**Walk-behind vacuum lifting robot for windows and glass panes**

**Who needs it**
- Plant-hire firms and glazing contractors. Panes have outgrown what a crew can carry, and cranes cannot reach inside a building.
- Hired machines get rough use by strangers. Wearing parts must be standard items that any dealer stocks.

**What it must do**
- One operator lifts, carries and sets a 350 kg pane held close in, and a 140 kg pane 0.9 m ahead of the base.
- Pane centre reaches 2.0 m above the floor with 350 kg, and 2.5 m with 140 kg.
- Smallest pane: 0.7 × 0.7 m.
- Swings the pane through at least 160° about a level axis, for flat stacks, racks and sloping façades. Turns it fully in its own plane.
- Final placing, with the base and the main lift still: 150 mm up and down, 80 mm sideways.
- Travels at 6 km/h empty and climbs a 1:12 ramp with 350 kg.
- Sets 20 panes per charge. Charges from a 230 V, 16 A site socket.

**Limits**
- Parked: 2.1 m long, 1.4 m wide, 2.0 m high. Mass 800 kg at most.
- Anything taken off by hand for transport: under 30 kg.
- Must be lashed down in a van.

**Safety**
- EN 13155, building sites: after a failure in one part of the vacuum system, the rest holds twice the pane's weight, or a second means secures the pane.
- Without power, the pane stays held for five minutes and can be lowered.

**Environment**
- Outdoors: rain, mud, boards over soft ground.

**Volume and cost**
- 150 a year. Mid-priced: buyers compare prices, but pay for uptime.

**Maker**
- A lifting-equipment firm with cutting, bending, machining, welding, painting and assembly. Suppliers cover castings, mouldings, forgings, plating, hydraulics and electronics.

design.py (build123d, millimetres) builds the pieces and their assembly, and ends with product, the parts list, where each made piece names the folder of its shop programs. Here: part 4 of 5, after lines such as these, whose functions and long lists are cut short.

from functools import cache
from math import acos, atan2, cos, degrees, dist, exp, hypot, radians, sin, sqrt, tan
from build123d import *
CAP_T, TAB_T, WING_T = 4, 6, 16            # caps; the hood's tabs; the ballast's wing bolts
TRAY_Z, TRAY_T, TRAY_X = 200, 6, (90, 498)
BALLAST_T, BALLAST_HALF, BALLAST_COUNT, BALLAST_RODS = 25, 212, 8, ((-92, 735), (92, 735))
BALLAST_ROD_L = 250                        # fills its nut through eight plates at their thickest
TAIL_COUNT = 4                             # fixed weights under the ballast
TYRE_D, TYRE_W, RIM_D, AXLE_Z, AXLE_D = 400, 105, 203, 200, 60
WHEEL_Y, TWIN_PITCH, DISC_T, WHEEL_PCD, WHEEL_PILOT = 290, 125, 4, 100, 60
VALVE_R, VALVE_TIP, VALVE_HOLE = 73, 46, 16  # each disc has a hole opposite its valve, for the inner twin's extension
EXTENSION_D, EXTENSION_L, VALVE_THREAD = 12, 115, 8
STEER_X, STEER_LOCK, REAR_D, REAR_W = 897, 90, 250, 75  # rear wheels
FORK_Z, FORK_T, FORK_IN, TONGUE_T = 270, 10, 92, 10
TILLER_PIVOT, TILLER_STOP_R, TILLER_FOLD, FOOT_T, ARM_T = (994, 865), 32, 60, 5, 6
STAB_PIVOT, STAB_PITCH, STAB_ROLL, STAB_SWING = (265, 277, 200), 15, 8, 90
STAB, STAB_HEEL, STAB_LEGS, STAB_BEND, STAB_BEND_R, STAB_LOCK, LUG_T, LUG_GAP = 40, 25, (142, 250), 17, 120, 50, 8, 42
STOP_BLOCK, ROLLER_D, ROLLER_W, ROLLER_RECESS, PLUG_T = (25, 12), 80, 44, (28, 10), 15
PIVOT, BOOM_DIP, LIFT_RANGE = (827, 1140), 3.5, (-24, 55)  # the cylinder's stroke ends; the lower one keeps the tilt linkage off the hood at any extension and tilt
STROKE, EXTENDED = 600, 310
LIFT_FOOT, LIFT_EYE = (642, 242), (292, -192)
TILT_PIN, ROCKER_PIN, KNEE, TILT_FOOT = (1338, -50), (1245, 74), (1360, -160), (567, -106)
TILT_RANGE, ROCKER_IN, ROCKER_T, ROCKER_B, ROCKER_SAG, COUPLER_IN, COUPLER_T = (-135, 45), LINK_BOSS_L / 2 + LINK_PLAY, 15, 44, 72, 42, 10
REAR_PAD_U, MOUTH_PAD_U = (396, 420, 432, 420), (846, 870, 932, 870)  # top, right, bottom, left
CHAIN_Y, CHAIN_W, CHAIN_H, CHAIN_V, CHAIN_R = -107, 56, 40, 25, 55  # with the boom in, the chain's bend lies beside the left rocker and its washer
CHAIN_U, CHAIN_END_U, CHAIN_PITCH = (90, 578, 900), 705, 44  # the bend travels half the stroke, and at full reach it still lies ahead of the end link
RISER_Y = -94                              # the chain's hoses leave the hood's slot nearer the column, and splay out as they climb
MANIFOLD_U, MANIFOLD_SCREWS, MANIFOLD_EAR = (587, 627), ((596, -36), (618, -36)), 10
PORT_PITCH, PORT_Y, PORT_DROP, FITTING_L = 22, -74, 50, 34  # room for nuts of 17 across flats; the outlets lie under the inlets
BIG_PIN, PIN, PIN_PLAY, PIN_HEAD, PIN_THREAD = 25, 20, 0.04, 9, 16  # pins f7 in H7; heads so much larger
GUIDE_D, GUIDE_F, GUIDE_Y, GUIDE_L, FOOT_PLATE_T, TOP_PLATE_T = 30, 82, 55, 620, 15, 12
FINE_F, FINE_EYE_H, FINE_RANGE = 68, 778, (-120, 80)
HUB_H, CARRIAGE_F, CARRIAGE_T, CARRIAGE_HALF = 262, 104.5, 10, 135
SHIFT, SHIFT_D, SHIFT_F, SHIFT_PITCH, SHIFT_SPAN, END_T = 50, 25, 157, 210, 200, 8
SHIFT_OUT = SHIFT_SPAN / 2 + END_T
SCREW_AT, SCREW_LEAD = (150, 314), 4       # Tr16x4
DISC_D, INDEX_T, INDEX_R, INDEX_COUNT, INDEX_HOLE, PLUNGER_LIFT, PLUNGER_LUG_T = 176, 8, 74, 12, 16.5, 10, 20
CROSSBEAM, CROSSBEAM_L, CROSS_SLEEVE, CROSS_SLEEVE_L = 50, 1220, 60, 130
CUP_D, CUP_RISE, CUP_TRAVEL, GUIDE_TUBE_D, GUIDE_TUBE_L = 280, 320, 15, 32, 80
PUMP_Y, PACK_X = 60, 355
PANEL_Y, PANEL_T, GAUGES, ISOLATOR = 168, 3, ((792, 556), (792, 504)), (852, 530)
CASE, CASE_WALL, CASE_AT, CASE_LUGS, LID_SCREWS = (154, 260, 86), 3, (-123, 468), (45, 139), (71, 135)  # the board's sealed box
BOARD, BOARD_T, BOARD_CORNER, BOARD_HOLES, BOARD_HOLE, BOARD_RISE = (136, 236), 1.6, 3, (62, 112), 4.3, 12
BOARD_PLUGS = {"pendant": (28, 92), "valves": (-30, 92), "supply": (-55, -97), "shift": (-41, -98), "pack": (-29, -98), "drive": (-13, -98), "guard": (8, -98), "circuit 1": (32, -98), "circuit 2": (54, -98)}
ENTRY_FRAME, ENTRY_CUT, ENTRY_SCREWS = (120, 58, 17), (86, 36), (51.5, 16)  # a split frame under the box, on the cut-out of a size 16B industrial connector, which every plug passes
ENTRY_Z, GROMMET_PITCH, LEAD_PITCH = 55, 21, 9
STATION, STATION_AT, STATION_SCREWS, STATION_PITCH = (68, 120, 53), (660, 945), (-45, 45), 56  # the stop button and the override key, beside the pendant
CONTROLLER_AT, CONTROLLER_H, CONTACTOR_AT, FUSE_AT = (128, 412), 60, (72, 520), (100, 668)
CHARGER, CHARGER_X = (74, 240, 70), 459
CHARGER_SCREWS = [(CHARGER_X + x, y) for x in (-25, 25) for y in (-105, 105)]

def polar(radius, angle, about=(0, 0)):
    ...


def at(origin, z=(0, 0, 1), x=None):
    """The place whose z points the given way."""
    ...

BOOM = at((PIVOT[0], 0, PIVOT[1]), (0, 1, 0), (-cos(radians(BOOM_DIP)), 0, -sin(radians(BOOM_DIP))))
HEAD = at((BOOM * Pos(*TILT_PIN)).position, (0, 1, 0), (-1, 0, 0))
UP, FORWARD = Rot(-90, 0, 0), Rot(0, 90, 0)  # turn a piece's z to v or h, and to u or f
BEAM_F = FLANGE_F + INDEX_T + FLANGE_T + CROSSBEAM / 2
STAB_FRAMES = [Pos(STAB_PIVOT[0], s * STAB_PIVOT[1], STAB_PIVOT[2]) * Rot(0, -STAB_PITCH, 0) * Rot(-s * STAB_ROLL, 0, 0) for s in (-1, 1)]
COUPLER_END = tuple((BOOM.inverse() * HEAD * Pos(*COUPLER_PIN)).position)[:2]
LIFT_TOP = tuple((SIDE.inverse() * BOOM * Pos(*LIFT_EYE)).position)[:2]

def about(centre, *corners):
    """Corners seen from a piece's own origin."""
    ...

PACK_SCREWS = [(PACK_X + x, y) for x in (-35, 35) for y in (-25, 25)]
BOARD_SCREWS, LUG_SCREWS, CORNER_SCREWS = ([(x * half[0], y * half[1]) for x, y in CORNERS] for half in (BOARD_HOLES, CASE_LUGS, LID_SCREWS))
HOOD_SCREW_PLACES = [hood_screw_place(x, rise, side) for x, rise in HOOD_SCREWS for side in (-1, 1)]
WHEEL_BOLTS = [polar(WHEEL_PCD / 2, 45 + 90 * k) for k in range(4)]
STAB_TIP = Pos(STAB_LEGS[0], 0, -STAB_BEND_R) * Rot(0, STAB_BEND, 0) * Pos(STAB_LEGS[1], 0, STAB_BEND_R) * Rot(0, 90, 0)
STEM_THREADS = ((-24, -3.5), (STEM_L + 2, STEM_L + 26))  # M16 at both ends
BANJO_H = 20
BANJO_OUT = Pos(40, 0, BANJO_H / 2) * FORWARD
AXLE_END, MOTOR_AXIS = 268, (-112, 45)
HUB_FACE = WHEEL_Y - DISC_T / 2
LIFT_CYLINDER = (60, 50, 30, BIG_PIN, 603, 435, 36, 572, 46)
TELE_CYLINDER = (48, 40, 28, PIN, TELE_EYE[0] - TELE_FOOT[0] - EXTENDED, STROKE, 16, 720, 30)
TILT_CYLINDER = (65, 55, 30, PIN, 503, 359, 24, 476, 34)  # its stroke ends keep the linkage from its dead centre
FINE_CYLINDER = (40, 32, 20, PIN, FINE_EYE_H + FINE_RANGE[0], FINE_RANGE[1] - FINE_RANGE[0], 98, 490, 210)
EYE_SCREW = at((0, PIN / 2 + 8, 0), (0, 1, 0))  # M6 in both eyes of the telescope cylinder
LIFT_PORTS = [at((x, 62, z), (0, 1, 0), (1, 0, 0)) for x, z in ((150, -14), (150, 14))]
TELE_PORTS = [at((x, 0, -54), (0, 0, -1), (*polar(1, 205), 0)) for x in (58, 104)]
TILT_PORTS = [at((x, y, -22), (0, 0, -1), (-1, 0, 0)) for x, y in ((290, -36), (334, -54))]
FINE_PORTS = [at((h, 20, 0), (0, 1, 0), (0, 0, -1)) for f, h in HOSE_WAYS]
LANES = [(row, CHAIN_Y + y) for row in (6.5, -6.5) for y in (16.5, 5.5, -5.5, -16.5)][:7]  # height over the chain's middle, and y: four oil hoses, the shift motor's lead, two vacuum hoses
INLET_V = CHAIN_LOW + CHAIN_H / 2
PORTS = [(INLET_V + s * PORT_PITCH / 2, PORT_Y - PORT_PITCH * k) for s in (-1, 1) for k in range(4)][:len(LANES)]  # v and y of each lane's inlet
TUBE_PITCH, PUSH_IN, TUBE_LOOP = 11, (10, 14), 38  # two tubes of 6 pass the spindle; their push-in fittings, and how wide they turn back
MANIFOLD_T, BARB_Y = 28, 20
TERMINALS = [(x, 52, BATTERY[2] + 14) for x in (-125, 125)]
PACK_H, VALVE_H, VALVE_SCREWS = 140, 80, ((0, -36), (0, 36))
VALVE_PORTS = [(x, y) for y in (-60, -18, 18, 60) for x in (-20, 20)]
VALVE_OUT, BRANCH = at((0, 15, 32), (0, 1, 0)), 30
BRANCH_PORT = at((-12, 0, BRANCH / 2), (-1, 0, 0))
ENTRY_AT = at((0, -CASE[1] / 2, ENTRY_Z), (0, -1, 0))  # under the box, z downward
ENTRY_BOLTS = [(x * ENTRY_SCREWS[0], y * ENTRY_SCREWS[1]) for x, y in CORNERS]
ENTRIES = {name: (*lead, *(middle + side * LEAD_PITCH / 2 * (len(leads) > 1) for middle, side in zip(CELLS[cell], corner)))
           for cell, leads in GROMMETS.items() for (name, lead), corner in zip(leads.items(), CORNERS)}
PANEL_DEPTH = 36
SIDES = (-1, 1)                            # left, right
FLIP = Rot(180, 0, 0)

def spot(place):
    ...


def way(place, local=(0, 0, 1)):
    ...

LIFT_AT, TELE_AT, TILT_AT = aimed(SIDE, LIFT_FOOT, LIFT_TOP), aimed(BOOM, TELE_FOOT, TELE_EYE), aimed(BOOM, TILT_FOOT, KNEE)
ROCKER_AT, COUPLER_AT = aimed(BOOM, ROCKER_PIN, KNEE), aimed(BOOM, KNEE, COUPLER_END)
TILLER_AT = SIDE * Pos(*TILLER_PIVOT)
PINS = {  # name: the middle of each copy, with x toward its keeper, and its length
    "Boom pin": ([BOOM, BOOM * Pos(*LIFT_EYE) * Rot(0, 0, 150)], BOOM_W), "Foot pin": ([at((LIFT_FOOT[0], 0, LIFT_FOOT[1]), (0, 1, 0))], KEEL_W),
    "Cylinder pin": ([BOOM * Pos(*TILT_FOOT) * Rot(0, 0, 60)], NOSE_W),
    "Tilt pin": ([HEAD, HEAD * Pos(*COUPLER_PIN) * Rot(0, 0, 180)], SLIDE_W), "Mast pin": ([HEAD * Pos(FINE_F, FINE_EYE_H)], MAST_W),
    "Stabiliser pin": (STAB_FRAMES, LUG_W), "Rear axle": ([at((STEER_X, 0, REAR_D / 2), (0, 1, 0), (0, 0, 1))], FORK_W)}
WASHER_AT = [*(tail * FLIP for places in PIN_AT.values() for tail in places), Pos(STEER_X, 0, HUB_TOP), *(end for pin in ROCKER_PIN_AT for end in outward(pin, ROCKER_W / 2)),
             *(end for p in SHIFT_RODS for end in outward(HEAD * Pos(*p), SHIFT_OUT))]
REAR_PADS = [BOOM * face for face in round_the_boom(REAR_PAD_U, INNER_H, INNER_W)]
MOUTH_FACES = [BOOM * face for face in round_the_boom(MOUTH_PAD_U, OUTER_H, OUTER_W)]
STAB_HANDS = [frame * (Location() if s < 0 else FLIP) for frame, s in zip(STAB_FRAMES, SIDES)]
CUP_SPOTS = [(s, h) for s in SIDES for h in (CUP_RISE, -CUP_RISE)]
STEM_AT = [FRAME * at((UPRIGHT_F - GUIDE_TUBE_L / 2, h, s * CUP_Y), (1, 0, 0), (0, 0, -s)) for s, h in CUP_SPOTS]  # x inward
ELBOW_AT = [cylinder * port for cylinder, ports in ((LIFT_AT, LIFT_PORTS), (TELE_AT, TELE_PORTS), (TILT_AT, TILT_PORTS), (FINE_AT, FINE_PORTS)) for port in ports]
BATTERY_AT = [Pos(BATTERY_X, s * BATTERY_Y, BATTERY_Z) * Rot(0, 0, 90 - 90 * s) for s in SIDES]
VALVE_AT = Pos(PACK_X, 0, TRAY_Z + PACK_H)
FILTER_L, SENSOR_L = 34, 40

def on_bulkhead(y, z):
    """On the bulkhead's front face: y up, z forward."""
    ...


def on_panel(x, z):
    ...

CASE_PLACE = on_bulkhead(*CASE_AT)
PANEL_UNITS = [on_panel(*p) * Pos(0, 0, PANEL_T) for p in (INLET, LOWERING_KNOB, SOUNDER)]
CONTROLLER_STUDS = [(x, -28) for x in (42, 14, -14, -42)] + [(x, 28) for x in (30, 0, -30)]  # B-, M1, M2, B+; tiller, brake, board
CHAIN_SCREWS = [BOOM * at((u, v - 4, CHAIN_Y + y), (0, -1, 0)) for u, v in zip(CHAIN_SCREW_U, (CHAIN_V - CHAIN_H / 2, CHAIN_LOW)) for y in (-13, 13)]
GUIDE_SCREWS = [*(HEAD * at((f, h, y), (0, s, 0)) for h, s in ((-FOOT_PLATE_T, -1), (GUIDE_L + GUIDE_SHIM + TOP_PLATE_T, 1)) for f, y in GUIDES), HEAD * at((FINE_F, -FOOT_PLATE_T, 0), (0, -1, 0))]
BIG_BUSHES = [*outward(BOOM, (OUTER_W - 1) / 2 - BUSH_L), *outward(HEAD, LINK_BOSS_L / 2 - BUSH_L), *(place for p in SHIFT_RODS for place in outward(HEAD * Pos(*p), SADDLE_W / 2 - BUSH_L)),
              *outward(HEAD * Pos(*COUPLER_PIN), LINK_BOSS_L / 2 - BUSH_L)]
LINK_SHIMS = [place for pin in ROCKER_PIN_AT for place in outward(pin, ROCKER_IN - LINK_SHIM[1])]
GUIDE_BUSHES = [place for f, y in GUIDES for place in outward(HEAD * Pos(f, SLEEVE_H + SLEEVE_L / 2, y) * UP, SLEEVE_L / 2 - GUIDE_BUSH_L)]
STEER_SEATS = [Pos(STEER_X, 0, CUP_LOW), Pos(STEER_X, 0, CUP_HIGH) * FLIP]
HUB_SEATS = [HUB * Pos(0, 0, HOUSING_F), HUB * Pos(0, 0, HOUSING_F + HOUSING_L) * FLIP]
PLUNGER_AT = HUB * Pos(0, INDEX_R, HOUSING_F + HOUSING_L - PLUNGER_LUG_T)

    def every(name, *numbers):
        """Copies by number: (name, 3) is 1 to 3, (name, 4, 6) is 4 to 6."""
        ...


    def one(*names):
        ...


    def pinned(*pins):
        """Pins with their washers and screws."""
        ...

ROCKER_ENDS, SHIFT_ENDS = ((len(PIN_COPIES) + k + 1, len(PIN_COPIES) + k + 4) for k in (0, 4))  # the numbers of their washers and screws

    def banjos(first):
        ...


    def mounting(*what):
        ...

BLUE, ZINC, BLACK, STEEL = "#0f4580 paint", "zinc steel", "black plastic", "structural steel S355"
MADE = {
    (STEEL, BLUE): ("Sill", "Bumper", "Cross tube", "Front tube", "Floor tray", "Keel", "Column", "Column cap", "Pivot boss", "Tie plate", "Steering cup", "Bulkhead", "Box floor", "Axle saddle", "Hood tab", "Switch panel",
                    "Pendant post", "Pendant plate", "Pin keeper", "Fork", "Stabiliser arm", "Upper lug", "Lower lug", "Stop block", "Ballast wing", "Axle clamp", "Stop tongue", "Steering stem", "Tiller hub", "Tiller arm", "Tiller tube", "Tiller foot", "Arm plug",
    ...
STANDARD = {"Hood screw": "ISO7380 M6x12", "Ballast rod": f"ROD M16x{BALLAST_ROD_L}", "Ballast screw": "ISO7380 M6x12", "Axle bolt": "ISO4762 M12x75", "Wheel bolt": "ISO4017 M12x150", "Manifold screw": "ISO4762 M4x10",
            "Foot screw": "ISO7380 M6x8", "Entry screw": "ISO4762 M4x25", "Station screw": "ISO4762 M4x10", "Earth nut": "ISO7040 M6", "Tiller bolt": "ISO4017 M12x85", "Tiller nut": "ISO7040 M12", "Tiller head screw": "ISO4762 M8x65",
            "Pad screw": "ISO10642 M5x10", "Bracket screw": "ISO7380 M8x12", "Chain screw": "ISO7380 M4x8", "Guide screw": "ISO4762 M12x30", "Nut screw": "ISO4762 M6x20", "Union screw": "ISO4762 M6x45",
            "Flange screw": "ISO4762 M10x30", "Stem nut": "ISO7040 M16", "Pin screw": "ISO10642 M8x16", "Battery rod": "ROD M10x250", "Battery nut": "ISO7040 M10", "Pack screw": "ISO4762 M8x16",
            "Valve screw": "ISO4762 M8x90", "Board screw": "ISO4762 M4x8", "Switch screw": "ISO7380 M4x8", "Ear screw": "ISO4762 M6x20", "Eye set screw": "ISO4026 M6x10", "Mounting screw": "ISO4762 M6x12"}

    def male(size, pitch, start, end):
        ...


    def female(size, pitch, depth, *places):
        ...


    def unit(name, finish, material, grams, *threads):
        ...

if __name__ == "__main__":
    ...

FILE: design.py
    def cylinder_units(barrel_name, rod_name, cylinder, ports, grams, threads=(), rod_threads=(), eyes=""):
        name = f"double-acting hydraulic cylinder {cylinder[1]}/{cylinder[2]} x {cylinder[5]}, 210 bar, with holding valve{eyes}"
        return {barrel_name: unit(name, BLUE, "steel", grams[0], *female(12, 1.5, 10, *ports), *threads), rod_name: unit(name, "chrome", "steel", grams[1], *rod_threads)}

    BUSHED, EYE_THREAD = " and PTFE-lined bushes in its eyes", female(6, 1, 8, EYE_SCREW)
    TRANSAXLE = "transaxle with differential, DC motor 24 V 1000 W 3.7 N m, gearbox 32:1, spring brake 16 N m, half shafts 40 in outboard bearings, axle load 1200 kg"
    FRONT_WHEEL, REAR_WHEEL, TILLER_HEAD = "wheel 4.00-8, 6 ply block tread, on steel rim 4 x 100", "solid rubber wheel 250 x 75 with sealed ball bearings, bore 20", "tiller head 24 V with drive levers, horn, belly switch and battery indicator"
    SHIFT_DRIVE, UNION, PLUNGER = "lead screw Tr16x4 with nut and worm gear motor 24 V 100 W 180 rpm, limit switches", "rotary union, two passages, for vacuum, with push-in fittings for tubes of 6", "index plunger M24x2, pin 16, with spring"
    PENDANT, PORT = "control pendant 24 V on a coiled cord, 10 motion keys, grip key, two momentary release keys, three lamps, buzzer, speed knob, emergency stop, magnet 150 N", male(12, 1.5, 0, -6)
    STOP_STATION, PANEL_THREAD = "control station 24 V, IP66, with cable gland, emergency stop button 40 and spring-return key switch 3 A", male(22, 1, 0, -14)
    ON_VALVE = female(VALVE_THREAD, 0.8, VALVE_THREAD, at((0, 0, 0), (0, 0, -1)))
    BOUGHT = {
        "Hood washer": unit("large washer DIN 9021 M6", ZINC, "steel", 3), "Pad set screw": unit("set screw ISO 4026 M10x8, self-locking by a nylon patch", "blackened steel", "steel", 3, male(10, 1.5, 0, -8)),
        "Transaxle": unit(TRANSAXLE, "aluminium", "aluminium", 22500), "Drive hub": unit(TRANSAXLE, "dark grey paint", "steel", 3200, *female(12, 1.75, 16, *(Pos(*p, HUB_FACE) for p in WHEEL_BOLTS))),
        "Valve extension": unit("rigid valve extension 115 for twin tyres, 8V1, with cap", BLACK, "PA6", 14, *ON_VALVE), "Valve cap": unit("tyre valve cap 8V1", BLACK, "PA6", 0.6, *ON_VALVE),
        "Front rim": unit(FRONT_WHEEL, "#c4c6c8 paint", "steel", 2900, {**male(VALVE_THREAD, 0.8, 0, 0), "from": [VALVE_R, 0, VALVE_TIP], "to": [VALVE_R, 0, VALVE_TIP - 10]}),
        "Front tyre": unit(FRONT_WHEEL, "black rubber", "rubber", 3400), "Hub cap": unit("hub cap for a bore of 40", "black rubber", "rubber EPDM", 20),
        "Rear rim": unit(REAR_WHEEL, "#c4c6c8 paint", "steel", 1500), "Rear tyre": unit(REAR_WHEEL, "black rubber", "rubber", 2400),
        "Cross pin": unit("spring pin ISO 8752 10 x 50", "blackened steel", "steel", 19), "Tiller stop pin": unit("spring pin ISO 8752 10 x 70", "blackened steel", "steel", 27),
        "Guide shim": unit("shim ring 12 x 24 x 1", "steel", "steel", 3), "Bonded seal": unit("bonded seal M16, 16.7 x 24 x 1.5, NBR lip", ZINC, "steel", 3),
        "Beam grommet": unit("grommet for a hole of 22 in a wall of 4", "black rubber", "rubber EPDM", 2),
        "Steering shim": unit("shim ring DIN 988 20 x 28 x 2", "steel", "steel", 5),  # chosen in steps of 0.1, for up to 0.1 of end play in the steering bearings
        "Link shim": unit("shim rings DIN 988 20 x 28, stacked to 3 mm", ZINC, "steel", 7),  # made up in steps of 0.5, for 0.5 of play on each side
        "Rear axle": unit("load pin 20 x 204, 10 kN, 24 V, IP67, with amplifier and a switching output that opens under its set load and on any fault", "stainless steel", "stainless steel", 620,
                          *female(8, 1.25, PIN_THREAD, at((0, 0, 0), (0, 0, -1)))),
        "Tiller switch": unit("inclination switch 24 V, IP67, closed from 10 to 55 degrees", BLACK, "PA6", 30),
        "Ballast nut": unit("weld nut DIN 929 M16", BLUE, "steel", 29, *female(16, 2, 13, Pos(0, 0, 13))),
        "Support washer": unit("support washer DIN 988 30x42x2.5", ZINC, "steel", 13),
        **{f"Steering bearing {ring}": unit("tapered roller bearing 32006, sealed", "steel", "steel", 85) for ring in ("cup", "cone")},
        **{f"Hub bearing {ring}": unit("tapered roller bearing 32008, sealed", "steel", "steel", 135) for ring in ("cup", "cone")},
        "Tiller head": unit(TILLER_HEAD, BLACK, "PA6", 1700, *female(8, 1.25, 16, at((0, 20.2, -20), (0, -1, 0)))), "Belly button": unit(TILLER_HEAD, "#d8384a plastic", "PA6", 70), "Drive lever": unit(TILLER_HEAD, "#2fa53a plastic", "PA6", 40),
        "Battery indicator": unit(TILLER_HEAD, "dark grey plastic", "PC", 20),
        "Roller screw": unit("shoulder screw ISO 7379 16 x 35, M12", ZINC, "steel", 105, male(12, 1.75, 0, -15)), "Lock pin": unit("ball lock pin 12 x 60", "stainless steel", "stainless steel", 90),
        **cylinder_units("Lift cylinder", "Lift rod", LIFT_CYLINDER, LIFT_PORTS, (6400, 3800), eyes=f", cable-pulled lowering valve{BUSHED}"), **cylinder_units("Telescope cylinder", "Telescope rod", TELE_CYLINDER, TELE_PORTS, (4900, 4100), EYE_THREAD, EYE_THREAD),
        **cylinder_units("Tilt cylinder", "Tilt rod", TILT_CYLINDER, TILT_PORTS, (6000, 3600), eyes=BUSHED),
        **cylinder_units("Fine lift cylinder", "Fine lift rod", FINE_CYLINDER, FINE_PORTS, (3200, 1400), female(12, 1.75, 22, at((0, 0, 0), (-1, 0, 0)))),
        **{name: unit("drag chain 50 x 32 inside, R55, with tapped steel end brackets", BLACK, "PA6", 550, *female(4, 0.7, 4, *((BOOM * Pos(0, 0, CHAIN_Y)).inverse() * place * Pos(0, 0, -4) for place in screws)))
           for name, screws in (("Drag chain", CHAIN_SCREWS[:2]), ("Chain loop", CHAIN_SCREWS[2:]))},
        "Hose manifold": unit("bulkhead block for six hoses and a plug, 210 bar", ZINC, "aluminium", 1100),
        "Shift gear motor": unit(SHIFT_DRIVE, "black paint", "aluminium", 1400), "Shift lead screw": unit(SHIFT_DRIVE, "steel", "steel", 330), "Shift nut": unit(SHIFT_DRIVE, "bronze", "bronze", 450),
        "Shaft nut": unit("lock nut KM8, M40x1.5", "steel", "steel", 85, *female(40, 1.5, 9, Pos(0, 0, 9))), "Tab washer": unit("tab washer MB8", "steel", "steel", 12),
        "Rotary union": unit(UNION, "aluminium", "aluminium", 400), "Union rotor": unit(UNION, "stainless steel", "stainless steel", 170, male(24, 1.5, 0, 12)),
        "Index plunger": unit(PLUNGER, "blackened steel", "steel", 95, male(24, 2, 0, 35)), "Plunger pin": unit(PLUNGER, BLACK, "steel", 115),
        "Beam cap": unit("ribbed tube plug 50 x 50", BLACK, "LDPE", 12), "Upright cap": unit("ribbed tube plug 35 x 35", "dark grey plastic", "LDPE", 6),
        "Vacuum manifold": unit("vacuum manifold, two circuits, two push-in fittings, four barbs", "black paint", "aluminium", 300),
        "Weld nut": unit("weld nut DIN 929 M10", ZINC, "steel", 10, *female(10, 1.5, 8, Pos(0, 0, 8))),
        "Clamp lever": unit("adjustable clamp lever M10 x 30 with dog point", BLACK, "steel", 130, male(10, 1.5, 10, -14)), "Star knob": unit("star knob 50, M10 x 25 with dog point", BLACK, "PA6", 50, male(10, 1.5, 8, -12)),
        "Cup seal": unit("suction cup seal 280 with ribbed pad, EPDM", "black rubber", "rubber EPDM", 520), "Cup elbow": unit("hose elbow M10x1 for 8 mm", ZINC, "steel", 50, male(10, 1, 0, -8)),
        "Pivot bush": unit("wrapped bush ISO 3547 25x28x25, PTFE lined", "bronze", "bronze", 24), "Link bush": unit("wrapped bush ISO 3547 20x23x10, PTFE lined", "bronze", "bronze", 8),
        "Guide bush": unit("wrapped bush ISO 3547 30x34x30, PTFE lined", "bronze", "bronze", 46),
        "Hose elbow": unit("hydraulic banjo hose end 12 with ferrule and two bonded seals", ZINC, "steel", 50), "Banjo bolt": unit("hollow bolt M12x1.5 for a banjo", ZINC, "steel", 30, male(12, 1.5, 2 - BANJO_H, -BANJO_H - 9)),
        "Battery": unit("AGM battery 12 V 95 Ah", "dark grey plastic", "PP", 29500),
        "Hydraulic power pack": unit("hydraulic power pack 24 V 1500 W, 3.8 l/min at 100 bar, with relief valve 210 bar and speed controller", "aluminium", "steel", 13500,
                                     *female(8, 1.25, 16, *(at((*p, 0), (0, 0, -1)) for p in about((PACK_X, 0), *PACK_SCREWS)), *(at((*p, PACK_H)) for p in VALVE_SCREWS))),
        "Valve bank": unit("valve bank, four 4/3 solenoid valves 24 V 18 W, ports open to the tank at rest, with port relief valves", "blackened steel", "aluminium", 4600),
        "Vacuum switch": unit("vacuum switch 24 V, closes at -0.65 bar, opens at -0.7", "brass", "brass", 80, PORT), "Warning switch": unit("vacuum switch 24 V 1 A, closed beyond -0.6 bar", "brass", "brass", 80, PORT),
        "Vacuum pump": unit("diaphragm vacuum pump 24 V 50 W, 30 l/min", "dark grey paint", "aluminium", 1500),
        "Vacuum filter": unit("vacuum filter with water trap", "clear", "PC", 50, PORT, *female(12, 1.5, 8, Pos(0, 0, FILTER_L))),
        "Release valve": unit("3/2 solenoid valve 24 V 5 W, open to the tank without current", BLACK, "brass", 220, PORT, *female(12, 1.5, 8, VALVE_OUT)),
        "Branch block": unit("branch block M12x1.5 with two barbs", "aluminium", "aluminium", 45, PORT, *female(12, 1.5, 8, BRANCH_PORT)),
        "Check valve": unit("check valve for vacuum", "brass", "brass", 35, PORT), "Drain plug": unit("screw plug M12x1.5 with seal", "brass", "brass", 18, PORT),
        "Traction controller": unit("traction controller 24 V 200 A, IP65, with inputs for a second speed and for the charger's inhibit, battery discharge monitor and lift lock-out output", BLACK, "aluminium", 1100),
        "Line contactor": unit("contactor 24 V 200 A", BLACK, "PA6", 550), "Main fuse": unit("fuse holder with fuses of 200 A, 20 A and 20 A", BLACK, "PA6", 220),
        "Charger": unit("battery charger 230 V to 24 V 12 A, IP67, fused and earthed, with drive inhibit contact", "aluminium", "aluminium", 2100,
                        *female(6, 1, 10, *(at((*p, 0), (0, 0, -1)) for p in about((CHARGER_X, 0), *CHARGER_SCREWS)))),
        "Mains inlet": unit("panel mains inlet 250 V 16 A, two poles and earth, IP67, with screw cap", "blue plastic", "PA6", 40, PANEL_THREAD),
        "Earth stud": unit("weld stud ISO 13918 M6x16", "copper", "steel", 4, male(6, 1, 0, -16)), "Toothed washer": unit("toothed washer DIN 6798 A 6.4", ZINC, "steel", 0.4),
        "Earth lug": unit("ring terminal DIN 46234 6 x 2.5, tinned", "tin", "copper", 2),
        "Stop station": unit(STOP_STATION, "yellow plastic", "PC", 260, *female(4, 0.7, 8, *(at((0, y, 0), (0, 0, -1)) for y in STATION_SCREWS))), "Chassis stop button": unit(STOP_STATION, "red plastic", "PA6", 50),
        "Lowering knob": unit("pull knob for a Bowden cable, M22x1, with return spring", BLACK, "PA6", 50, PANEL_THREAD),
        "Warning sounder": unit("flashing sounder 24 V 100 dB, IP66, with its own back-up cell, silent only while its input is live", "red plastic", "PC", 60, PANEL_THREAD),
        "Panel nut": unit("panel nut M22x1", BLACK, "PA6", 3, *female(22, 1, 6, Pos(0, 0, 6))),
        "Isolator switch": unit("battery isolator switch 24 V 250 A with auxiliary contact", "red plastic", "PA6", 220, male(22, 1, 0, 14)), "Isolator nut": unit("panel nut M22x1", ZINC, "steel", 15, *female(22, 1, 6, Pos(0, 0, 6))),
        "Vacuum gauge": unit("panel vacuum gauge 40, with spring clip", "stainless steel", "stainless steel", 70),
        "Board case": unit("die-cast enclosure 260 x 154 x 86, IP66, with lugs and a cut-out 86 x 36", "light grey paint", "aluminium", 1000,
                           *female(4, 0.7, 9, *(Pos(*p, BOARD_RISE) for p in BOARD_SCREWS), *(Pos(*p, CASE[2]) for p in CORNER_SCREWS), *(ENTRY_AT * Pos(*p) for p in ENTRY_BOLTS))),
        "Entry frame": unit("split cable entry frame for a cut-out 86 x 36, IP66, with gasket and eight split grommets that grip the leads", BLACK, "PA6", 130),
        "Case lid": unit("lid with gasket for the enclosure 260 x 154, IP66", "light grey paint", "aluminium", 340),
        "Control pendant": unit(PENDANT, "light grey plastic", "ABS", 650), "Emergency stop button": unit(PENDANT, "red plastic", "ABS", 30)}
    pieces = {**{name: {"folder": name.lower().replace(" ", "_").replace("-", "_"), "material": material, "finish": finish} for (material, finish), names in MADE.items() for name in names},
              **{name: {"bought": size, "finish": ZINC} for name, size in STANDARD.items()}, "Friction washer": {"bought": "NYLON M12"}, **BOUGHT}
    pieces["Cup stem"]["threads"] = [male(16, 2, *span) for span in STEM_THREADS]
    pieces["Ballast wing"]["threads"] = female(16, 2, WING_T, Pos(0, 0, WING_T))
    pieces["Suction cup"]["threads"] = female(16, 2, 28, Pos(0, 0, 28))

    # ---- What moves as one
    HANDS = (("left", 1), ("right", 2))
    bodies = {
        "chassis": ["Sill-1"],
        **{f"{hand} wheels": [f"Drive hub-{k}", f"Wheel spacer-{k}", f"Hub cap-{k}", f"Valve extension-{k}", f"Valve cap-{k}", *every("Front rim", 2 * k - 1, 2 * k), *every("Front tyre", 2 * k - 1, 2 * k), *every("Wheel bolt", 4 * k - 3, 4 * k)] for hand, k in HANDS},
        "fork": [*one("Fork", "Stop tongue", "Support washer", "Tiller hub", "Cross pin", "Steering shim", "Tiller bolt", "Tiller nut"), "Pin keeper-7", *every("Steering bearing cone", 2), *every("Tiller arm", 2), *every("Friction washer", 2), *pinned("Steering stem-1", "Rear axle-1")],
        **{f"{hand} rear wheel": [f"Rear rim-{k}", f"Rear tyre-{k}"] for hand, k in HANDS},
        "tiller": [*one("Tiller tube", "Tiller stop pin", "Tiller head", "Belly button", "Battery indicator", "Tiller head screw", "Tiller switch"), *every("Switch screw", 2), *every("Tiller foot", 2), *every("Foot screw", 4), *every("Drive lever", 2)],
        **{f"{hand} stabiliser": [f"Stabiliser arm-{k}", f"Arm plug-{k}", f"Roller screw-{k}"] for hand, k in HANDS},
        **{f"{hand} roller": [f"Roller-{k}"] for hand, k in HANDS}, **{f"{hand} lock pin": [f"Lock pin-{k}"] for hand, k in HANDS},
        "lift barrel": ["Lift cylinder-1", *banjos(1)], "lift rod": ["Lift rod-1"],
        "boom": [*one("Outer boom", "Mouth plate", "Chain shelf", "Telescope cylinder", "Drag chain"), *every("Boom cheek", 2), *every("Mouth pad", 4), *every("Pad set screw", 8), *banjos(3), *every("Chain screw", 2),
                 *pinned("Boom pin-1", "Boom pin-2"), *every("Pin keeper", 2), *one("Eye pin", "Eye set screw")],
        "inner boom": [*one("Inner boom", "Telescope rod", "Nose boss", "Chain bracket", "Chain loop", "Hose manifold"), *every("Rear pad", 4), *every("Pad screw", 8), *every("Nose spacer", 2), *every("Nose plate", 2), *every("Bracket screw", 2),
                       *every("Chain screw", 3, 4), *every("Ear screw", 2), *every("Pivot bush", 3, 4), *every("Link bush", 2), *pinned("Cylinder pin-1"), "Pin keeper-4", "Eye pin-2", "Eye set screw-2"],
        "tilt barrel": ["Tilt cylinder-1", *banjos(5)], "tilt rod": ["Tilt rod-1"],
        "rocker": [*every("Rocker", 2), *every("Rocker pin", 2), *every("Link shim", 4), *every("Pin washer", *ROCKER_ENDS), *every("Pin screw", *ROCKER_ENDS)],
        "coupler": [*every("Coupler", 2), "Coupler tube-1", *every("Link bush", 3, 4), *every("Pivot bush", 9, 10)],
        "slide": [*every("Slide side", 2), *every("Tilt boss", 4), *one("Slide foot", "Slide top", "Fine lift cylinder"), *every("Lift guide", 2), *every("Guide shim", 2), *every("Guide screw", 5), *banjos(7),
                  *pinned("Tilt pin-1", "Tilt pin-2"), *every("Pin keeper", 5, 6)],
        "carriage": [*every("Carriage sleeve", 2), *every("Guide bush", 4), *one("Carriage plate", "Mast", "Fine lift rod", "Shift gear motor"), *every("Carriage end", 2), *every("Mast head", 2), *every("Shift guide", 2),
                     *every("Pin washer", *SHIFT_ENDS), *every("Pin screw", *SHIFT_ENDS), *mounting("motor"), *pinned("Mast pin-1")],
        "shift screw": ["Shift lead screw-1"],
        "saddle": [*every("Shift sleeve", 2), *every("Pivot bush", 5, 8), *one("Saddle plate", "Hub housing", "Plunger lug", "Shift nut", "Rotary union", "Union screw", "Index plunger"), *every("Nut screw", 2), *every("Hub bearing cup", 2)],
        "plunger": ["Plunger pin-1"],
        "cup frame": [*one("Spindle", "Tab washer", "Shaft nut", "Union rotor", "Index disc", "Beam flange", "Crossbeam", "Vacuum manifold"), *every("Hub bearing cone", 2), *every("Flange screw", 6), *every("Beam cap", 2), *every("Manifold screw", 2), *every("Beam grommet", 2),
                      *every("Sling plate", 2), *every("Beam sleeve", 2), *every("Upright", 2), *every("Upright cap", 4), *every("Holder sleeve", 4), *every("Stem guide", 4), *every("Weld nut", 6), *every("Clamp lever", 2), *every("Star knob", 4)],
        **{f"cup {k}": [f"{name}-{k}" for name in ("Cup stem", "Cup spring", "Bonded seal", "Suction cup", "Cup seal", "Stem nut", "Cup elbow")] for k in range(1, 5)}}

    def joins_of(kind, *pairs):
        """Each of the first with each of the second."""
        listed = lambda names: [names] if isinstance(names, str) else names
        return [[a, b, kind] for firsts, seconds in pairs for a in listed(firsts) for b in listed(seconds)]

    SILLS, KEELS, TIES = every("Sill", 2), every("Keel", 2), every("Tie plate", 2)
    joins = [  # welds are MAG fillets
        *joins_of("weld", (SILLS, one("Cross tube", "Front tube", "Bumper", "Floor tray", "Bulkhead")), (KEELS, one("Column", "Cross tube")), ("Cross tube-1", "Weld nut-7"), ("Pendant post-1", "Pendant plate-1"), ("Switch panel-1", "Earth stud-1"),
                  *((f"Pin keeper-{k}", plate) for k, plate in enumerate(("Boom cheek-2", "Boom cheek-2", "Keel-2", "Nose plate-2", "Slide side-2", "Slide side-2", "Fork-1"), 1)),
                  ("Column-1", [*one("Column cap", "Pivot boss", "Pendant post"), *TIES, *every("Steering cup", 2)]),
                  ("Bulkhead-1", [*TIES, *every("Band", 2), *every("Steering cup", 2), *every("Ballast nut", 2), *one("Rear box", "Box floor", "Switch panel")]), ("Rear box-1", "Box floor-1"),
                  *((f"Sill-{k}", [f"Axle saddle-{k}", f"Upper lug-{k}", f"Lower lug-{k}", f"Hood tab-{k}", f"Hood tab-{k + 2}", f"Battery tray-{k}"]) for k in (1, 2)),
                  *((f"Band-{k}", f"Hood tab-{k + 4}") for k in (1, 2)), *((f"Keel-{k}", f"Battery tray-{k}") for k in (1, 2)), *(([f"Upper lug-{k}", f"Lower lug-{k}"], every("Stop block", 2 * k - 1, 2 * k)) for k in (1, 2)),
                  ("Fork-1", one("Stop tongue", "Steering stem")), ("Tiller hub-1", every("Tiller arm", 2)), ("Tiller tube-1", every("Tiller foot", 2)), *((f"Stabiliser arm-{k}", f"Arm plug-{k}") for k in (1, 2)),
                  ("Outer boom-1", [*every("Boom cheek", 2), *one("Chain shelf", "Mouth plate")]), *((f"Nose spacer-{k}", ["Inner boom-1", f"Nose plate-{k}"]) for k in (1, 2)), ("Nose boss-1", every("Nose plate", 2)), ("Coupler tube-1", every("Coupler", 2)),
                  *((f"Slide side-{k}", [f"Tilt boss-{k}", f"Tilt boss-{k + 2}", *one("Slide foot", "Slide top")]) for k in (1, 2)),
                  ("Carriage plate-1", [*every("Carriage sleeve", 2), *every("Carriage end", 2), "Mast-1"]), ("Mast-1", every("Mast head", 2)),
                  ("Saddle plate-1", [*every("Shift sleeve", 2), "Hub housing-1"]), ("Hub housing-1", "Plunger lug-1"), ("Beam flange-1", "Crossbeam-1"), ("Crossbeam-1", every("Sling plate", 2)),
                  *((f"Beam sleeve-{k}", [f"Upright-{k}", f"Weld nut-{k}"]) for k in (1, 2)), *((f"Holder sleeve-{k}", [f"Stem guide-{k}", f"Weld nut-{k + 2}"]) for k in range(1, 5)), (every("Tank tube", 2), every("Tank end", 2))),
        *joins_of("press", ("Pivot boss-1", every("Pivot bush", 2)), ("Nose boss-1", every("Pivot bush", 3, 4)), *((f"Shift sleeve-{k}", every("Pivot bush", 2 * k + 3, 2 * k + 4)) for k in (1, 2)),
                  *((f"Nose plate-{k}", f"Link bush-{k}") for k in (1, 2)), *((f"Coupler-{k}", f"Link bush-{k + 2}") for k in (1, 2)), ("Coupler tube-1", every("Pivot bush", 9, 10)),
                  *((f"Carriage sleeve-{k}", every("Guide bush", 2 * k - 1, 2 * k)) for k in (1, 2)),
                  *((f"Steering cup-{k}", f"Steering bearing cup-{k}") for k in (1, 2)), ("Hub housing-1", every("Hub bearing cup", 2)), ("Spindle-1", every("Hub bearing cone", 2)), ("Tiller hub-1", "Cross pin-1"),
                  (every("Tiller foot", 2), "Tiller stop pin-1"), *((f"Wheel spacer-{k}", f"Hub cap-{k}") for k in (1, 2)), ("Crossbeam-1", every("Beam cap", 2)), *((f"Upright-{k}", every("Upright cap", 2 * k - 1, 2 * k)) for k in (1, 2))),
        *joins_of("clamp", ("Transaxle-1", every("Axle clamp", 2)), ("Switch panel-1", every("Vacuum gauge", 2))), *joins_of("glue", *((f"Suction cup-{k}", f"Cup seal-{k}") for k in range(1, 5))), ["Control pendant-1", "Pendant plate-1", "magnet"],
        *joins_of("rests", ("Tail weight-1", "Box floor-1"), *((f"Tail weight-{k + 1}", f"Tail weight-{k}") for k in range(1, TAIL_COUNT))),  # the ballast stands on them and keeps them down
        *joins_of("rests", *((f"Battery-{k}", f"Battery tray-{k}") for k in (1, 2)))]  # the hold-down bar presses them onto their trays

    # ---- Axes
    def hinge(name, on, moves, place, span=None, **more):
        return {"name": name, "type": "hinge", "on": on, "moves": moves, "at": spot(place), "axis": way(place), **({"range": list(span)} if span else {}), **more}

    def slide(name, on, moves, place, span, **more):
        return {**hinge(name, on, moves, place, span, **more), "type": "slide"}

    def stroke_left(cylinder, length):
        return cylinder[4] - length, cylinder[4] + cylinder[5] - length

    def stroke_ends(joint, span, *between):
        return [{"joint": joint, "at": end, "between": list(between)} for end in span]

    LIFT_STROKE, TELE_STROKE, TILT_STROKE = stroke_left(LIFT_CYLINDER, dist(LIFT_FOOT, LIFT_TOP)), (-EXTENDED, STROKE - EXTENDED), stroke_left(TILT_CYLINDER, dist(TILT_FOOT, KNEE))
    joints = [
        *(hinge(f"{hand} drive", "chassis", f"{hand} wheels", at((0, s * WHEEL_Y, AXLE_Z), (0, 1, 0))) for (hand, k), s in zip(HANDS, SIDES)),
        hinge("steering", "chassis", "fork", STEER_SEATS[0], (-STEER_LOCK, STEER_LOCK), after={"tiller fold": TILLER_FOLD}, holds_by="hand"),
        *(hinge(f"{hand} rear wheel", "fork", f"{hand} rear wheel", at((STEER_X, s * FORK_IN / 2, REAR_D / 2), (0, 1, 0))) for (hand, k), s in zip(HANDS, SIDES)),
        hinge("tiller fold", "fork", "tiller", TILLER_AT * FLIP, (0, TILLER_FOLD), holds_by=["Friction washer-1", "Tiller foot-1"]),
        *(joint for (hand, k), frame, turned in zip(HANDS, STAB_FRAMES, STAB_HANDS) for joint in (
            slide(f"{hand} lock pin", "chassis", f"{hand} lock pin", frame * Pos(STAB_LOCK, 0), (0, 70), loose=True),  # its balls hold it until its button is pressed
            hinge(f"{hand} stabiliser", "chassis", f"{hand} stabiliser", turned * FLIP, (0, STAB_SWING), after={f"{hand} lock pin": 70}, holds_by=[f"Lock pin-{k}", f"Stabiliser arm-{k}"]),
            hinge(f"{hand} roller", f"{hand} stabiliser", f"{hand} roller", frame * STAB_TIP * Pos(0, 0, PLUG_T + ROLLER_W / 2)))),
        hinge("boom lift", "chassis", "boom", BOOM, [angle + BOOM_DIP for angle in LIFT_RANGE]),
        hinge("lift foot", "chassis", "lift barrel", LIFT_AT), slide("lift stroke", "lift barrel", "lift rod", LIFT_AT * Pos(530, 0) * FORWARD, LIFT_STROKE),
        slide("telescope", "boom", "inner boom", BOOM * Pos(MOUTH_PAD_U[0], 0) * FORWARD, TELE_STROKE),
        hinge("head tilt", "inner boom", "slide", HEAD, TILT_RANGE),
        hinge("rocker", "inner boom", "rocker", ROCKER_AT), hinge("knee", "rocker", "coupler", COUPLER_AT),
        hinge("tilt foot", "inner boom", "tilt barrel", TILT_AT), slide("tilt stroke", "tilt barrel", "tilt rod", TILT_AT * Pos(450, 0) * FORWARD, TILT_STROKE),
        slide("fine lift", "slide", "carriage", HEAD * Pos(GUIDE_F, HUB_H) * UP, FINE_RANGE),
        slide("side shift", "carriage", "saddle", HEAD * Pos(SHIFT_F, HUB_H), (-SHIFT, SHIFT)), hinge("shift screw", "carriage", "shift screw", HEAD * Pos(*SCREW_AT, SHIFT_OUT)),
        slide("index plunger", "saddle", "plunger", PLUNGER_AT * FLIP, (0, PLUNGER_LIFT), holds_by="hand"),  # pulled by hand; its own spring drives it home
        hinge("frame rotation", "saddle", "cup frame", HUB_SEATS[0], after={"index plunger": PLUNGER_LIFT}, holds_by=["Plunger pin-1", "Index disc-1"]),
        *(slide(f"cup {k + 1} give", "cup frame", f"cup {k + 1}", place * Pos(0, 0, GUIDE_TUBE_L / 2) * FLIP, (0, CUP_TRAVEL)) for k, place in enumerate(STEM_AT))]
    stops = [
        *stroke_ends("steering", (-STEER_LOCK, STEER_LOCK), "Stop tongue-1", "Bulkhead-1"), *stroke_ends("tiller fold", (0, TILLER_FOLD), "Tiller stop pin-1", "Tiller arm-1"),
        *({"joint": f"{hand} stabiliser", "at": end, "between": [f"Stabiliser arm-{k}", f"Stop block-{2 * k - 1 + n}"]} for hand, k in HANDS for n, end in enumerate((0, STAB_SWING))),
        *stroke_ends("telescope", TELE_STROKE, "Telescope rod-1", "Telescope cylinder-1"), *stroke_ends("fine lift", FINE_RANGE, "Fine lift rod-1", "Fine lift cylinder-1"),
        *({"joint": "side shift", "at": s * SHIFT, "between": ["Shift sleeve-1", f"Carriage end-{k}"]} for s, k in zip(SIDES, (1, 2))), *stroke_ends("index plunger", (0, PLUNGER_LIFT), "Plunger pin-1", "Index plunger-1"),
        *({"joint": f"cup {k} give", "at": end, "between": [f"{name}-{k}", f"Stem guide-{k}"]} for k in range(1, 5) for end, name in ((0, "Stem nut"), (CUP_TRAVEL, "Cup stem")))]
    loops = [{"between": between, "at": spot(BOOM * Pos(*pin)), "axis": [0, 1, 0]} for between, pin in ((["lift rod", "boom"], LIFT_EYE), (["coupler", "slide"], COUPLER_END), (["tilt rod", "rocker"], KNEE))]

    # ---- Order of assembly
    X, Y, Z = (1, 0, 0), (0, 1, 0), (0, 0, 1)
    AHEAD, LEFT, BELOW = (-1, 0, 0), (0, -1, 0), (0, 0, -1)
    ALONG, ABOVE, UNDER = way(BOOM, X), way(BOOM, Y), way(BOOM, LEFT)

    def put(names, side=None, travel=60):
        return {"put": [names] if isinstance(names, str) else names, **({"from": list(side), "travel": travel} if side else {})}

    def either_side(name, travel=60, first=1):
        return [put(f"{name}-{first}", LEFT, travel), put(f"{name}-{first + 1}", Y, travel)]

    def each(names, places, travel=60):
        return [put(name, way(place), travel) for name, place in zip(names, places)]

    def built(name, steps, side, travel):
        return [{"group": name, "steps": steps}, put(f"@{name}", side, travel)]

    def pin_in(pin, side=Y):
        other = [-v for v in side]
        return [put(name, direction, travel) for name, direction, travel in zip(pinned(pin), (side, other, other), (PINS[pin.rpartition("-")[0]][1] + 10, 20, 30))]

    def elbows(first):
        return [*each(every("Hose elbow", first, first + 1), ELBOW_AT[first - 1:], 5), *each(every("Banjo bolt", first, first + 1), ELBOW_AT[first - 1:], 32)]

    order = [
        put("Column-1"), put("Pivot boss-1", LEFT, 90), put("Column cap-1", Z), put("Pendant post-1", Y), put("Pendant plate-1", Y), put(KEELS, AHEAD), put("Pin keeper-3", Y), put(every("Steering cup", 2), X), *either_side("Tie plate"), put("Bulkhead-1", X),
        put(every("Band", 2), AHEAD), put(every("Ballast nut", 2), AHEAD), put("Switch panel-1", AHEAD), put("Earth stud-1", LEFT, 20), put("Box floor-1", X), put("Rear box-1", X, 200), put("Cross tube-1", AHEAD), put("Weld nut-7", Z), *either_side("Battery tray"), *either_side("Sill"),
        put("Floor tray-1", BELOW, 90), put("Front tube-1", BELOW, 90), put("Bumper-1", AHEAD), put(every("Axle saddle", 2), Z), put(every("Hood tab", 4), Z, 30), put(every("Hood tab", 5, 6), AHEAD, 40),
        *(step for (hand, k), frame, side in zip(HANDS, STAB_FRAMES, (LEFT, Y)) for step in built(
            f"{hand} clevis", [put(f"Lower lug-{k}"), put(every("Stop block", 2 * k - 1, 2 * k), way(frame)), put(f"Upper lug-{k}", way(frame))], side, 60)),
        *either_side("Pivot bush", 30), {"put": ["Charger-1"], "path": [[-110, 0, 0], [0, 0, 150]]}, put(mounting("charger"), BELOW, 20),
        put("Board case-1", AHEAD), put(mounting("case"), AHEAD, 100), put("Control board-1", AHEAD, 90), put(every("Board screw", 4), AHEAD, 90),
        put("Entry frame-1", BELOW, 120), put(every("Entry screw", 4), BELOW, 140), put("Case lid-1", AHEAD, 20), put(every("Board screw", 5, 8), AHEAD, 20),
        put(["Steering bearing cup-1", "Steering bearing cone-1"], BELOW), put(["Steering bearing cup-2", "Steering bearing cone-2"], Z),
        *built("fork", [put("Fork-1"), put("Pin keeper-7", Y), put("Stop tongue-1", Z), put("Steering stem-1", Z), put("Support washer-1", Z, 620)], BELOW, 630),
        *(put([f"Rear rim-{k}", f"Rear tyre-{k}"], BELOW, 170) for k in (1, 2)), *pin_in("Rear axle-1"),
        *(put(name, Z, 400) for name in (*every("Tail weight", TAIL_COUNT), *every("Ballast plate", BALLAST_COUNT))), put(every("Ballast rod", 2), X, BALLAST_ROD_L + 10), put(every("Ballast wing", 2), X, 30), *either_side("Ballast screw", 20),
        *built("tiller arm", [put("Tiller hub-1"), *either_side("Tiller arm")], Z, 90), *(put(name, Z, 30) for name in ("Steering shim-1", *pinned("Steering stem-1")[1:])), put("Cross pin-1", X, 160),

        put(["Transaxle-1", *every("Drive hub", 2)], Z, 150), put(every("Axle clamp", 2), Z), put(every("Axle bolt", 4), Z, 85),
        *(step for (hand, k), side in zip(HANDS, (LEFT, Y)) for step in (
            put([f"Front rim-{2 * k - 1}", f"Front tyre-{2 * k - 1}"], side, 90), put(f"Wheel spacer-{k}", side, 70), put([f"Front rim-{2 * k}", f"Front tyre-{2 * k}"], side, 70),
            put(every("Wheel bolt", 4 * k - 3, 4 * k), side, 190), put(f"Hub cap-{k}", side), put([f"Valve extension-{k}", f"Valve cap-{k}"], side, 140))),
        *(step for (hand, k), frame, turned in zip(HANDS, STAB_FRAMES, STAB_HANDS) for step in (
            *built(f"{hand} stabiliser", [put(f"Stabiliser arm-{k}"), *(put(f"{name}-{k}", way(frame * STAB_TIP), 70) for name in ("Arm plug", "Roller", "Roller screw"))], way(turned, (0.8, -0.6, 0)), 150),
            *pin_in(f"Stabiliser pin-{k}", way(frame)), put(f"Lock pin-{k}", way(frame), 75))),
        put(one("Traction controller", "Line contactor", "Main fuse"), AHEAD, 40), put(mounting("switchgear"), AHEAD, 20),
        *(put(name, LEFT, 20) for name in one("Toothed washer", "Earth lug", "Earth nut")), put("Isolator switch-1", LEFT, 40), put("Isolator nut-1", Y, 40), put(every("Vacuum gauge", 2), Y, 50),
        put(one("Mains inlet", "Lowering knob", "Warning sounder"), Y, 45), put(every("Panel nut", 3), LEFT, 35),
        put(one("Stop station", "Chassis stop button"), Y), put(every("Station screw", 2), LEFT, 20),
        put(every("Vacuum pump", 2), Z), put(mounting("pumps"), Z, 20),
        *built("reserve tanks", [put("Tank end-1"), put(every("Tank tube", 2), Y), put("Tank end-2", Y)], Z, 130), put(mounting("tank"), Z, 20),
        put(every("Drain plug", 2), LEFT, 20), put(every("Release valve", 2), LEFT, 20), put(every("Vacuum filter", 2), Z, 20), put(every("Branch block", 2), Z, 20), put(every("Warning switch", 2), AHEAD, 15),
        put([*every("Check valve", 2), *every("Vacuum switch", 2)], Y, 20),
        put("Hydraulic power pack-1", Z, 260), put(every("Pack screw", 4), BELOW, 30), put("Valve bank-1", Z), put(every("Valve screw", 2), Z, 100),
        *built("lift cylinder", [put(["Lift cylinder-1", "Lift rod-1"]), *elbows(1)], way(LIFT_AT, X), 300), *pin_in("Foot pin-1"),
        put("Battery rod-1", Z, 30),
        *built("tiller", [put("Tiller tube-1"), *either_side("Tiller foot"), *either_side("Foot screw", 15), *either_side("Foot screw", 15, 3),
                          put([*one("Tiller head", "Belly button", "Battery indicator"), *every("Drive lever", 2)], Z), put("Tiller head screw-1", LEFT, 80),
                          put("Tiller switch-1", Y), put(every("Switch screw", 2), Y, 20)], Z, 90),
        put(every("Friction washer", 2), X, 80), put("Tiller bolt-1", LEFT, 100), put("Tiller nut-1", Y, 30), put("Tiller stop pin-1", LEFT, 80),
        *built("boom", [
            put("Outer boom-1"), put("Mouth plate-1", UNDER), *either_side("Boom cheek"), put(every("Pin keeper", 2), Y), put("Chain shelf-1", LEFT),
            *built("inner boom", [put("Inner boom-1"), *(step for k, s in zip((1, 2), SIDES) for step in built(f"nose side {k}", [put(f"Nose plate-{k}"), put(f"Nose spacer-{k}", (0, -s, 0))], (0, s, 0), 60)),
                                  put("Nose boss-1", LEFT, 120), put("Pin keeper-4", Y), *either_side("Pivot bush", 30, 3), *either_side("Link bush", 20),
                                  *each(every("Rear pad", 4), REAR_PADS, 20), *(put(every("Pad screw", 2 * k + 1, 2 * k + 2), way(face), 20) for k, face in enumerate(REAR_PADS))], ALONG, 620),
            *({"put": [f"Mouth pad-{k}"], "path": [[120 * v for v in ALONG], [160 * v for v in side]]} for k, side in enumerate((ABOVE, ABOVE, UNDER, ABOVE), 1)), *(put(every("Pad set screw", 2 * k + 1, 2 * k + 2), way(face), 15) for k, face in enumerate(MOUTH_FACES)),
            put(["Telescope cylinder-1", "Telescope rod-1"], ABOVE), put(every("Eye pin", 2), Y, 115), put(every("Eye set screw", 2), ABOVE, 20), *elbows(3),
            put(["Tilt cylinder-1", "Tilt rod-1"], UNDER), *pin_in("Cylinder pin-1"), *elbows(5),
            put("Chain bracket-1", LEFT), put(every("Bracket screw", 2), LEFT, 20), put("Hose manifold-1", LEFT), put(every("Ear screw", 2), LEFT, 30), put(one("Drag chain", "Chain loop"), LEFT, 90), put(every("Chain screw", 4), UNDER, 20)], Z, 120),
        *pin_in("Boom pin-1"), *pin_in("Boom pin-2"),
        *built("coupler", [put("Coupler tube-1"), *either_side("Coupler", 20), *either_side("Link bush", 20, 3), *either_side("Pivot bush", 30, 9)], way(COUPLER_AT, X), 200),
        put(every("Rocker pin", 2), Y, 130), *each(every("Link shim", 4), LINK_SHIMS, 25), *either_side("Rocker", 25),
        *each(every("Pin washer", *ROCKER_ENDS), WASHER_AT[-8:], 20), *each(every("Pin screw", *ROCKER_ENDS), WASHER_AT[-8:], 30),
        *built("head", [
            put("Slide side-1"), put([*one("Slide foot", "Slide top", "Tilt boss"), "Tilt boss-3"], Y), *built("right side", [put("Slide side-2"), put(["Tilt boss-2", "Tilt boss-4"], LEFT), put(every("Pin keeper", 5, 6), Y)], Y, 60),
            put(["Fine lift cylinder-1", "Fine lift rod-1"], AHEAD, 90), put("Guide screw-5", BELOW, 40), *elbows(7),
            *built("carriage", [
                put("Carriage plate-1"), put(every("Carriage sleeve", 2), X), put("Mast-1", Z, 80), put(every("Carriage end", 2), AHEAD), *either_side("Mast head"), *each(every("Guide bush", 4), GUIDE_BUSHES, 40),
                put(every("Lift guide", 2), Z, 380),
                *built("saddle", [
                    put("Saddle plate-1"), put(every("Shift sleeve", 2), X), put("Hub housing-1", AHEAD), put("Plunger lug-1", Z), *each(every("Pivot bush", 5, 8), BIG_BUSHES[4:], 30),
                    put(["Hub bearing cup-1", "Hub bearing cone-1"], X), put(["Hub bearing cup-2", "Hub bearing cone-2"], AHEAD), put("Spindle-1", AHEAD, 120), put("Tab washer-1", X, 30), put("Shaft nut-1", X, 30),
                    put(["Rotary union-1", "Union rotor-1"], X, 50), put("Union screw-1", X), {"put": one("Index plunger", "Plunger pin"), "path": [[45.5, 0, 0], [0, 0, 90]]}, put("Shift nut-1", X), put(every("Nut screw", 2), X, 30)], AHEAD, 90),
                put(every("Shift guide", 2), LEFT, 230), *each(every("Pin washer", *SHIFT_ENDS), WASHER_AT[-4:], 20), *each(every("Pin screw", *SHIFT_ENDS), WASHER_AT[-4:], 30),
                put(["Shift gear motor-1", "Shift lead screw-1"], Y, 230), put(mounting("motor"), Y, 70)], AHEAD, 90),
            put(every("Guide shim", 2), AHEAD), *each(every("Guide screw", 4), GUIDE_SCREWS, 40), *pin_in("Mast pin-1")], Z, 340),
        *pin_in("Tilt pin-1"), *pin_in("Tilt pin-2"),
        put("Index disc-1", AHEAD, 30), *built("crossbeam", [put("Crossbeam-1"), *either_side("Sling plate", 520), put("Beam flange-1", X), put("Beam grommet-1", X, 30), put("Beam grommet-2", AHEAD, 20)], AHEAD, 30), put(every("Flange screw", 6), AHEAD, 70), put("Vacuum manifold-1", AHEAD), put(every("Manifold screw", 2), AHEAD, 30),
        *(step for (hand, k), side in zip(HANDS, (LEFT, Y)) for step in (
            *built(f"{hand} upright", [put(f"Beam sleeve-{k}"), put(f"Upright-{k}", AHEAD), put(f"Weld nut-{k}", Z)], side, 170), put(f"Clamp lever-{k}", Z, 30), put(f"Beam cap-{k}", side, 20))),
        *(step for k, (s, h) in enumerate(CUP_SPOTS, 1) for step in (
            *built(f"cup {k}", [put(f"Holder sleeve-{k}"), put(f"Stem guide-{k}", (0, -s, 0)), put(f"Weld nut-{k + 2}", (0, s, 0)), put(f"Cup stem-{k}", AHEAD, 120), put(f"Stem nut-{k}", X, 30), put(f"Cup elbow-{k}", X, 20),
                                put(f"Cup spring-{k}", AHEAD, 100), put(f"Bonded seal-{k}", AHEAD, 40), put(f"Suction cup-{k}", AHEAD, 40), put(f"Cup seal-{k}", AHEAD, 30)], Z if h > 0 else BELOW, 360),
            put(f"Star knob-{k}", (0, s, 0), 30), put(f"Upright cap-{k + (1 if h > 0 else -1)}", Z if h > 0 else BELOW, 20))),
        *({"put": [f"Battery-{k}"], "path": [[0, 0, 34], [0, 320 * s, 0]]} for s, k in zip(SIDES, (1, 2))),
        {"put": ["Hold-down bar-1"], "path": [[0, 0, 70], [0, -560, 0]]}, {"put": ["Battery nut-1"], "path": [[0, 0, 30], [0, -340, 0]]},
        {"put": ["Hood-1"], "path": [[0, 0, 68], [-440, 0, -60], [-1550, 0, 0]]}, *each(every("Hood washer", 6), HOOD_SCREW_PLACES, 10), *each(every("Hood screw", 6), HOOD_SCREW_PLACES, 15),
        put(one("Control pendant", "Emergency stop button"), Y)]

    # ---- Hoses and cables: each is laid through corners, on the body that carries them
    def on(body, frame, *corners):
        return [(body, (frame * Pos(*corner)).position) for corner in corners]

    def fixed(*corners):
        return on("chassis", Location(), *corners)

    def leaving(body, mouth, lead):
        """The mouth of a fitting, and the first corner straight out of it."""
        return on(body, mouth, (0, 0, 0), (0, 0, lead))

    def cable(diameter, finish, *stretches, radius=0):
        bodies_on, p = zip(*(corner for stretch in stretches for corner in stretch))
        runs = [b - a for a, b in zip(p, p[1:])]
        ways = [run.normalized() for run in runs]
        wanted = [0, *(max(2, max(radius, 3.5 * diameter) * tan(radians(a.get_angle(b)) / 2)) for a, b in zip(ways, ways[1:])), 0]
        room = [min(1, 0.98 * run.length / (a + b + 1e-9)) for run, a, b in zip(runs, wanted, wanted[1:])]
        through = [(bodies_on[0], p[0], ways[0])]
        for k in range(1, len(runs)):
            back = wanted[k] * min(room[k - 1], room[k])
            through += [(bodies_on[k], p[k] - ways[k - 1] * back, ways[k - 1]), (bodies_on[k], p[k] + ways[k] * back, ways[k])][:1 + (back > 1)]
        through.append((bodies_on[-1], p[-1], ways[-1]))
        return {"d": diameter, "finish": finish, "through": [[body, [round(v, 2) for v in point], [round(v, 4) for v in heading]] for body, point, heading in through]}

    HOSE, GREY_HOSE, LEAD, RED_LEAD = "black rubber", "#8c979c plastic", "black plastic", "red plastic"
    ROWS = {"inner": (578, 755, 818, 2), "middle": (565, 775, 838, -16), "outer": (552, 790, 853, -32)}  # over the battery, at the hood, at the column, behind the pivot
    SPLAY = RISER_Y - CHAIN_Y

    def up_the_column(row, y, v, splay=0):
        height, low, high, behind = ROWS[row]
        return [*fixed((490, y + splay, height), (low, y + splay, height), (low, y + splay, 830), (high, y, 1000)), *on("boom", BOOM, (behind, v, y))]

    def through_the_chain(lane):
        row, y = LANES[lane]
        turn, mouth = CHAIN_U[2] + CHAIN_R + row, MANIFOLD_U[1] + FITTING_L
        return [*up_the_column("middle" if row > 0 else "inner", y, CHAIN_V + row, SPLAY), *on("boom", BOOM, (CHAIN_U[0] + EXTENDED, CHAIN_V + row, y)),
                *on("inner boom", BOOM, (turn, CHAIN_V + row, y), (turn, INLET_V - row, y), (CHAIN_END_U - 10, INLET_V - row, y), (mouth + 13, *PORTS[lane]), (mouth, *PORTS[lane]))]

    def from_the_manifold(lane, ahead):
        v, y = PORTS[lane]
        return on("inner boom", BOOM, (MANIFOLD_U[1] + FITTING_L, v - PORT_DROP, y), (ahead, v - PORT_DROP, y))

    def from_valve(port, height):
        return on("chassis", VALVE_AT, (*VALVE_PORTS[port], VALVE_H + 14), (*VALVE_PORTS[port], height - TRAY_Z - PACK_H))

    def to_elbow(body, number, lead):
        return leaving(body, ELBOW_AT[number] * BANJO_OUT, lead)[::-1]

    def coiled(x, y, z, radius, pitch, turns):
        """The corners of a coiled cord about an upright axis."""
        return fixed(*((*polar(radius * sqrt(2), 225 + 90 * k, (x, y)), z + pitch * k / 4) for k in range(4 * turns + 1)))

    def from_board(name, height, *stretches, finish=LEAD, radius=0):
        """A lead from its plug down through the entry frame, round a drip loop, and up in front of the lid to the height where it turns away."""
        diameter, plug, along, x, row = ENTRIES[name]
        (across, up), z = BOARD_PLUGS[plug], ENTRY_Z + row
        inside = [(x, -up, BOARD_RISE + 11), (x, -up, z)] if up > 0 else [(-across - along, -up, BOARD_RISE + 11), (-across - along, -up, max(z, ENTRY_Z)), (x, -50, z)]
        low, front = -CASE[1] / 2 - ENTRY_FRAME[2] - 3.5 * diameter - 12 + 0.7 * row, CASE[2] + 38 - 0.8 * row + 5 * max(diameter - 7, 0)
        return cable(diameter, finish, on("chassis", CASE_PLACE, *inside, (x, low, z), (x, low, front), (x, height - CASE_AT[1], front)), *stretches, radius=radius)

    def to_the_right(name, height, *stretches, finish=LEAD):
        """Through the tie plates, between column and steering stem."""
        return from_board(name, height, fixed((872, -66, height), (872, 66, height)), *stretches, finish=finish)

    def to_the_front(name, *stretches):
        y, height = CASE_AT[0] - ENTRIES[name][3], 550 + 0.7 * ENTRIES[name][4]
        return from_board(name, height, fixed((415, y, height)), *stretches)

    def from_charger(x, y, height):
        """Over the floor tray, and up between power pack and battery."""
        return fixed((CHARGER_X + x, CHARGER[1] / 2, 214), (CHARGER_X + x, y, 214), (417, y, 214), (417, y, height))

    def behind_panel(unit, lead):
        return leaving("chassis", PANEL_UNITS[unit] * FLIP * Pos(0, 0, PANEL_DEPTH), lead)[::-1]

    def over_right_battery(y, z, x=756):
        return fixed((x, y, z), (x, y, 538), (412, y, 538))

    def stud_of(place, height, xy, lead=40):
        return leaving("chassis", on_bulkhead(*place) * Pos(*xy, height + 8), lead)

    def controller(terminal, lead=40):
        return stud_of(CONTROLLER_AT, CONTROLLER_H, CONTROLLER_STUDS[terminal], lead)

    (LINK_LEFT, MINUS), (LINK_RIGHT, PLUS) = (sorted(((place * Pos(*p)).position for p in TERMINALS), key=lambda p: p.X) for place in BATTERY_AT)
    ISOLATOR_IN, ISOLATOR_OUT = ((on_panel(*ISOLATOR) * Pos(0, s * 36, -32)).position for s in (1, -1))
    TUBE_END = BEAM_F + CROSSBEAM / 2 + MANIFOLD_T + PUSH_IN[1]
    MOTOR_TERMINALS = [(MOTOR_AXIS[0], y, AXLE_Z + MOTOR_AXIS[1] + 68) for y in (60, 95, 130)]
    LIFT_ARCH = 524                        # the lift cylinder's hoses rise in an arch and dip under the hold-down bar, so that they have slack when the barrel swings back
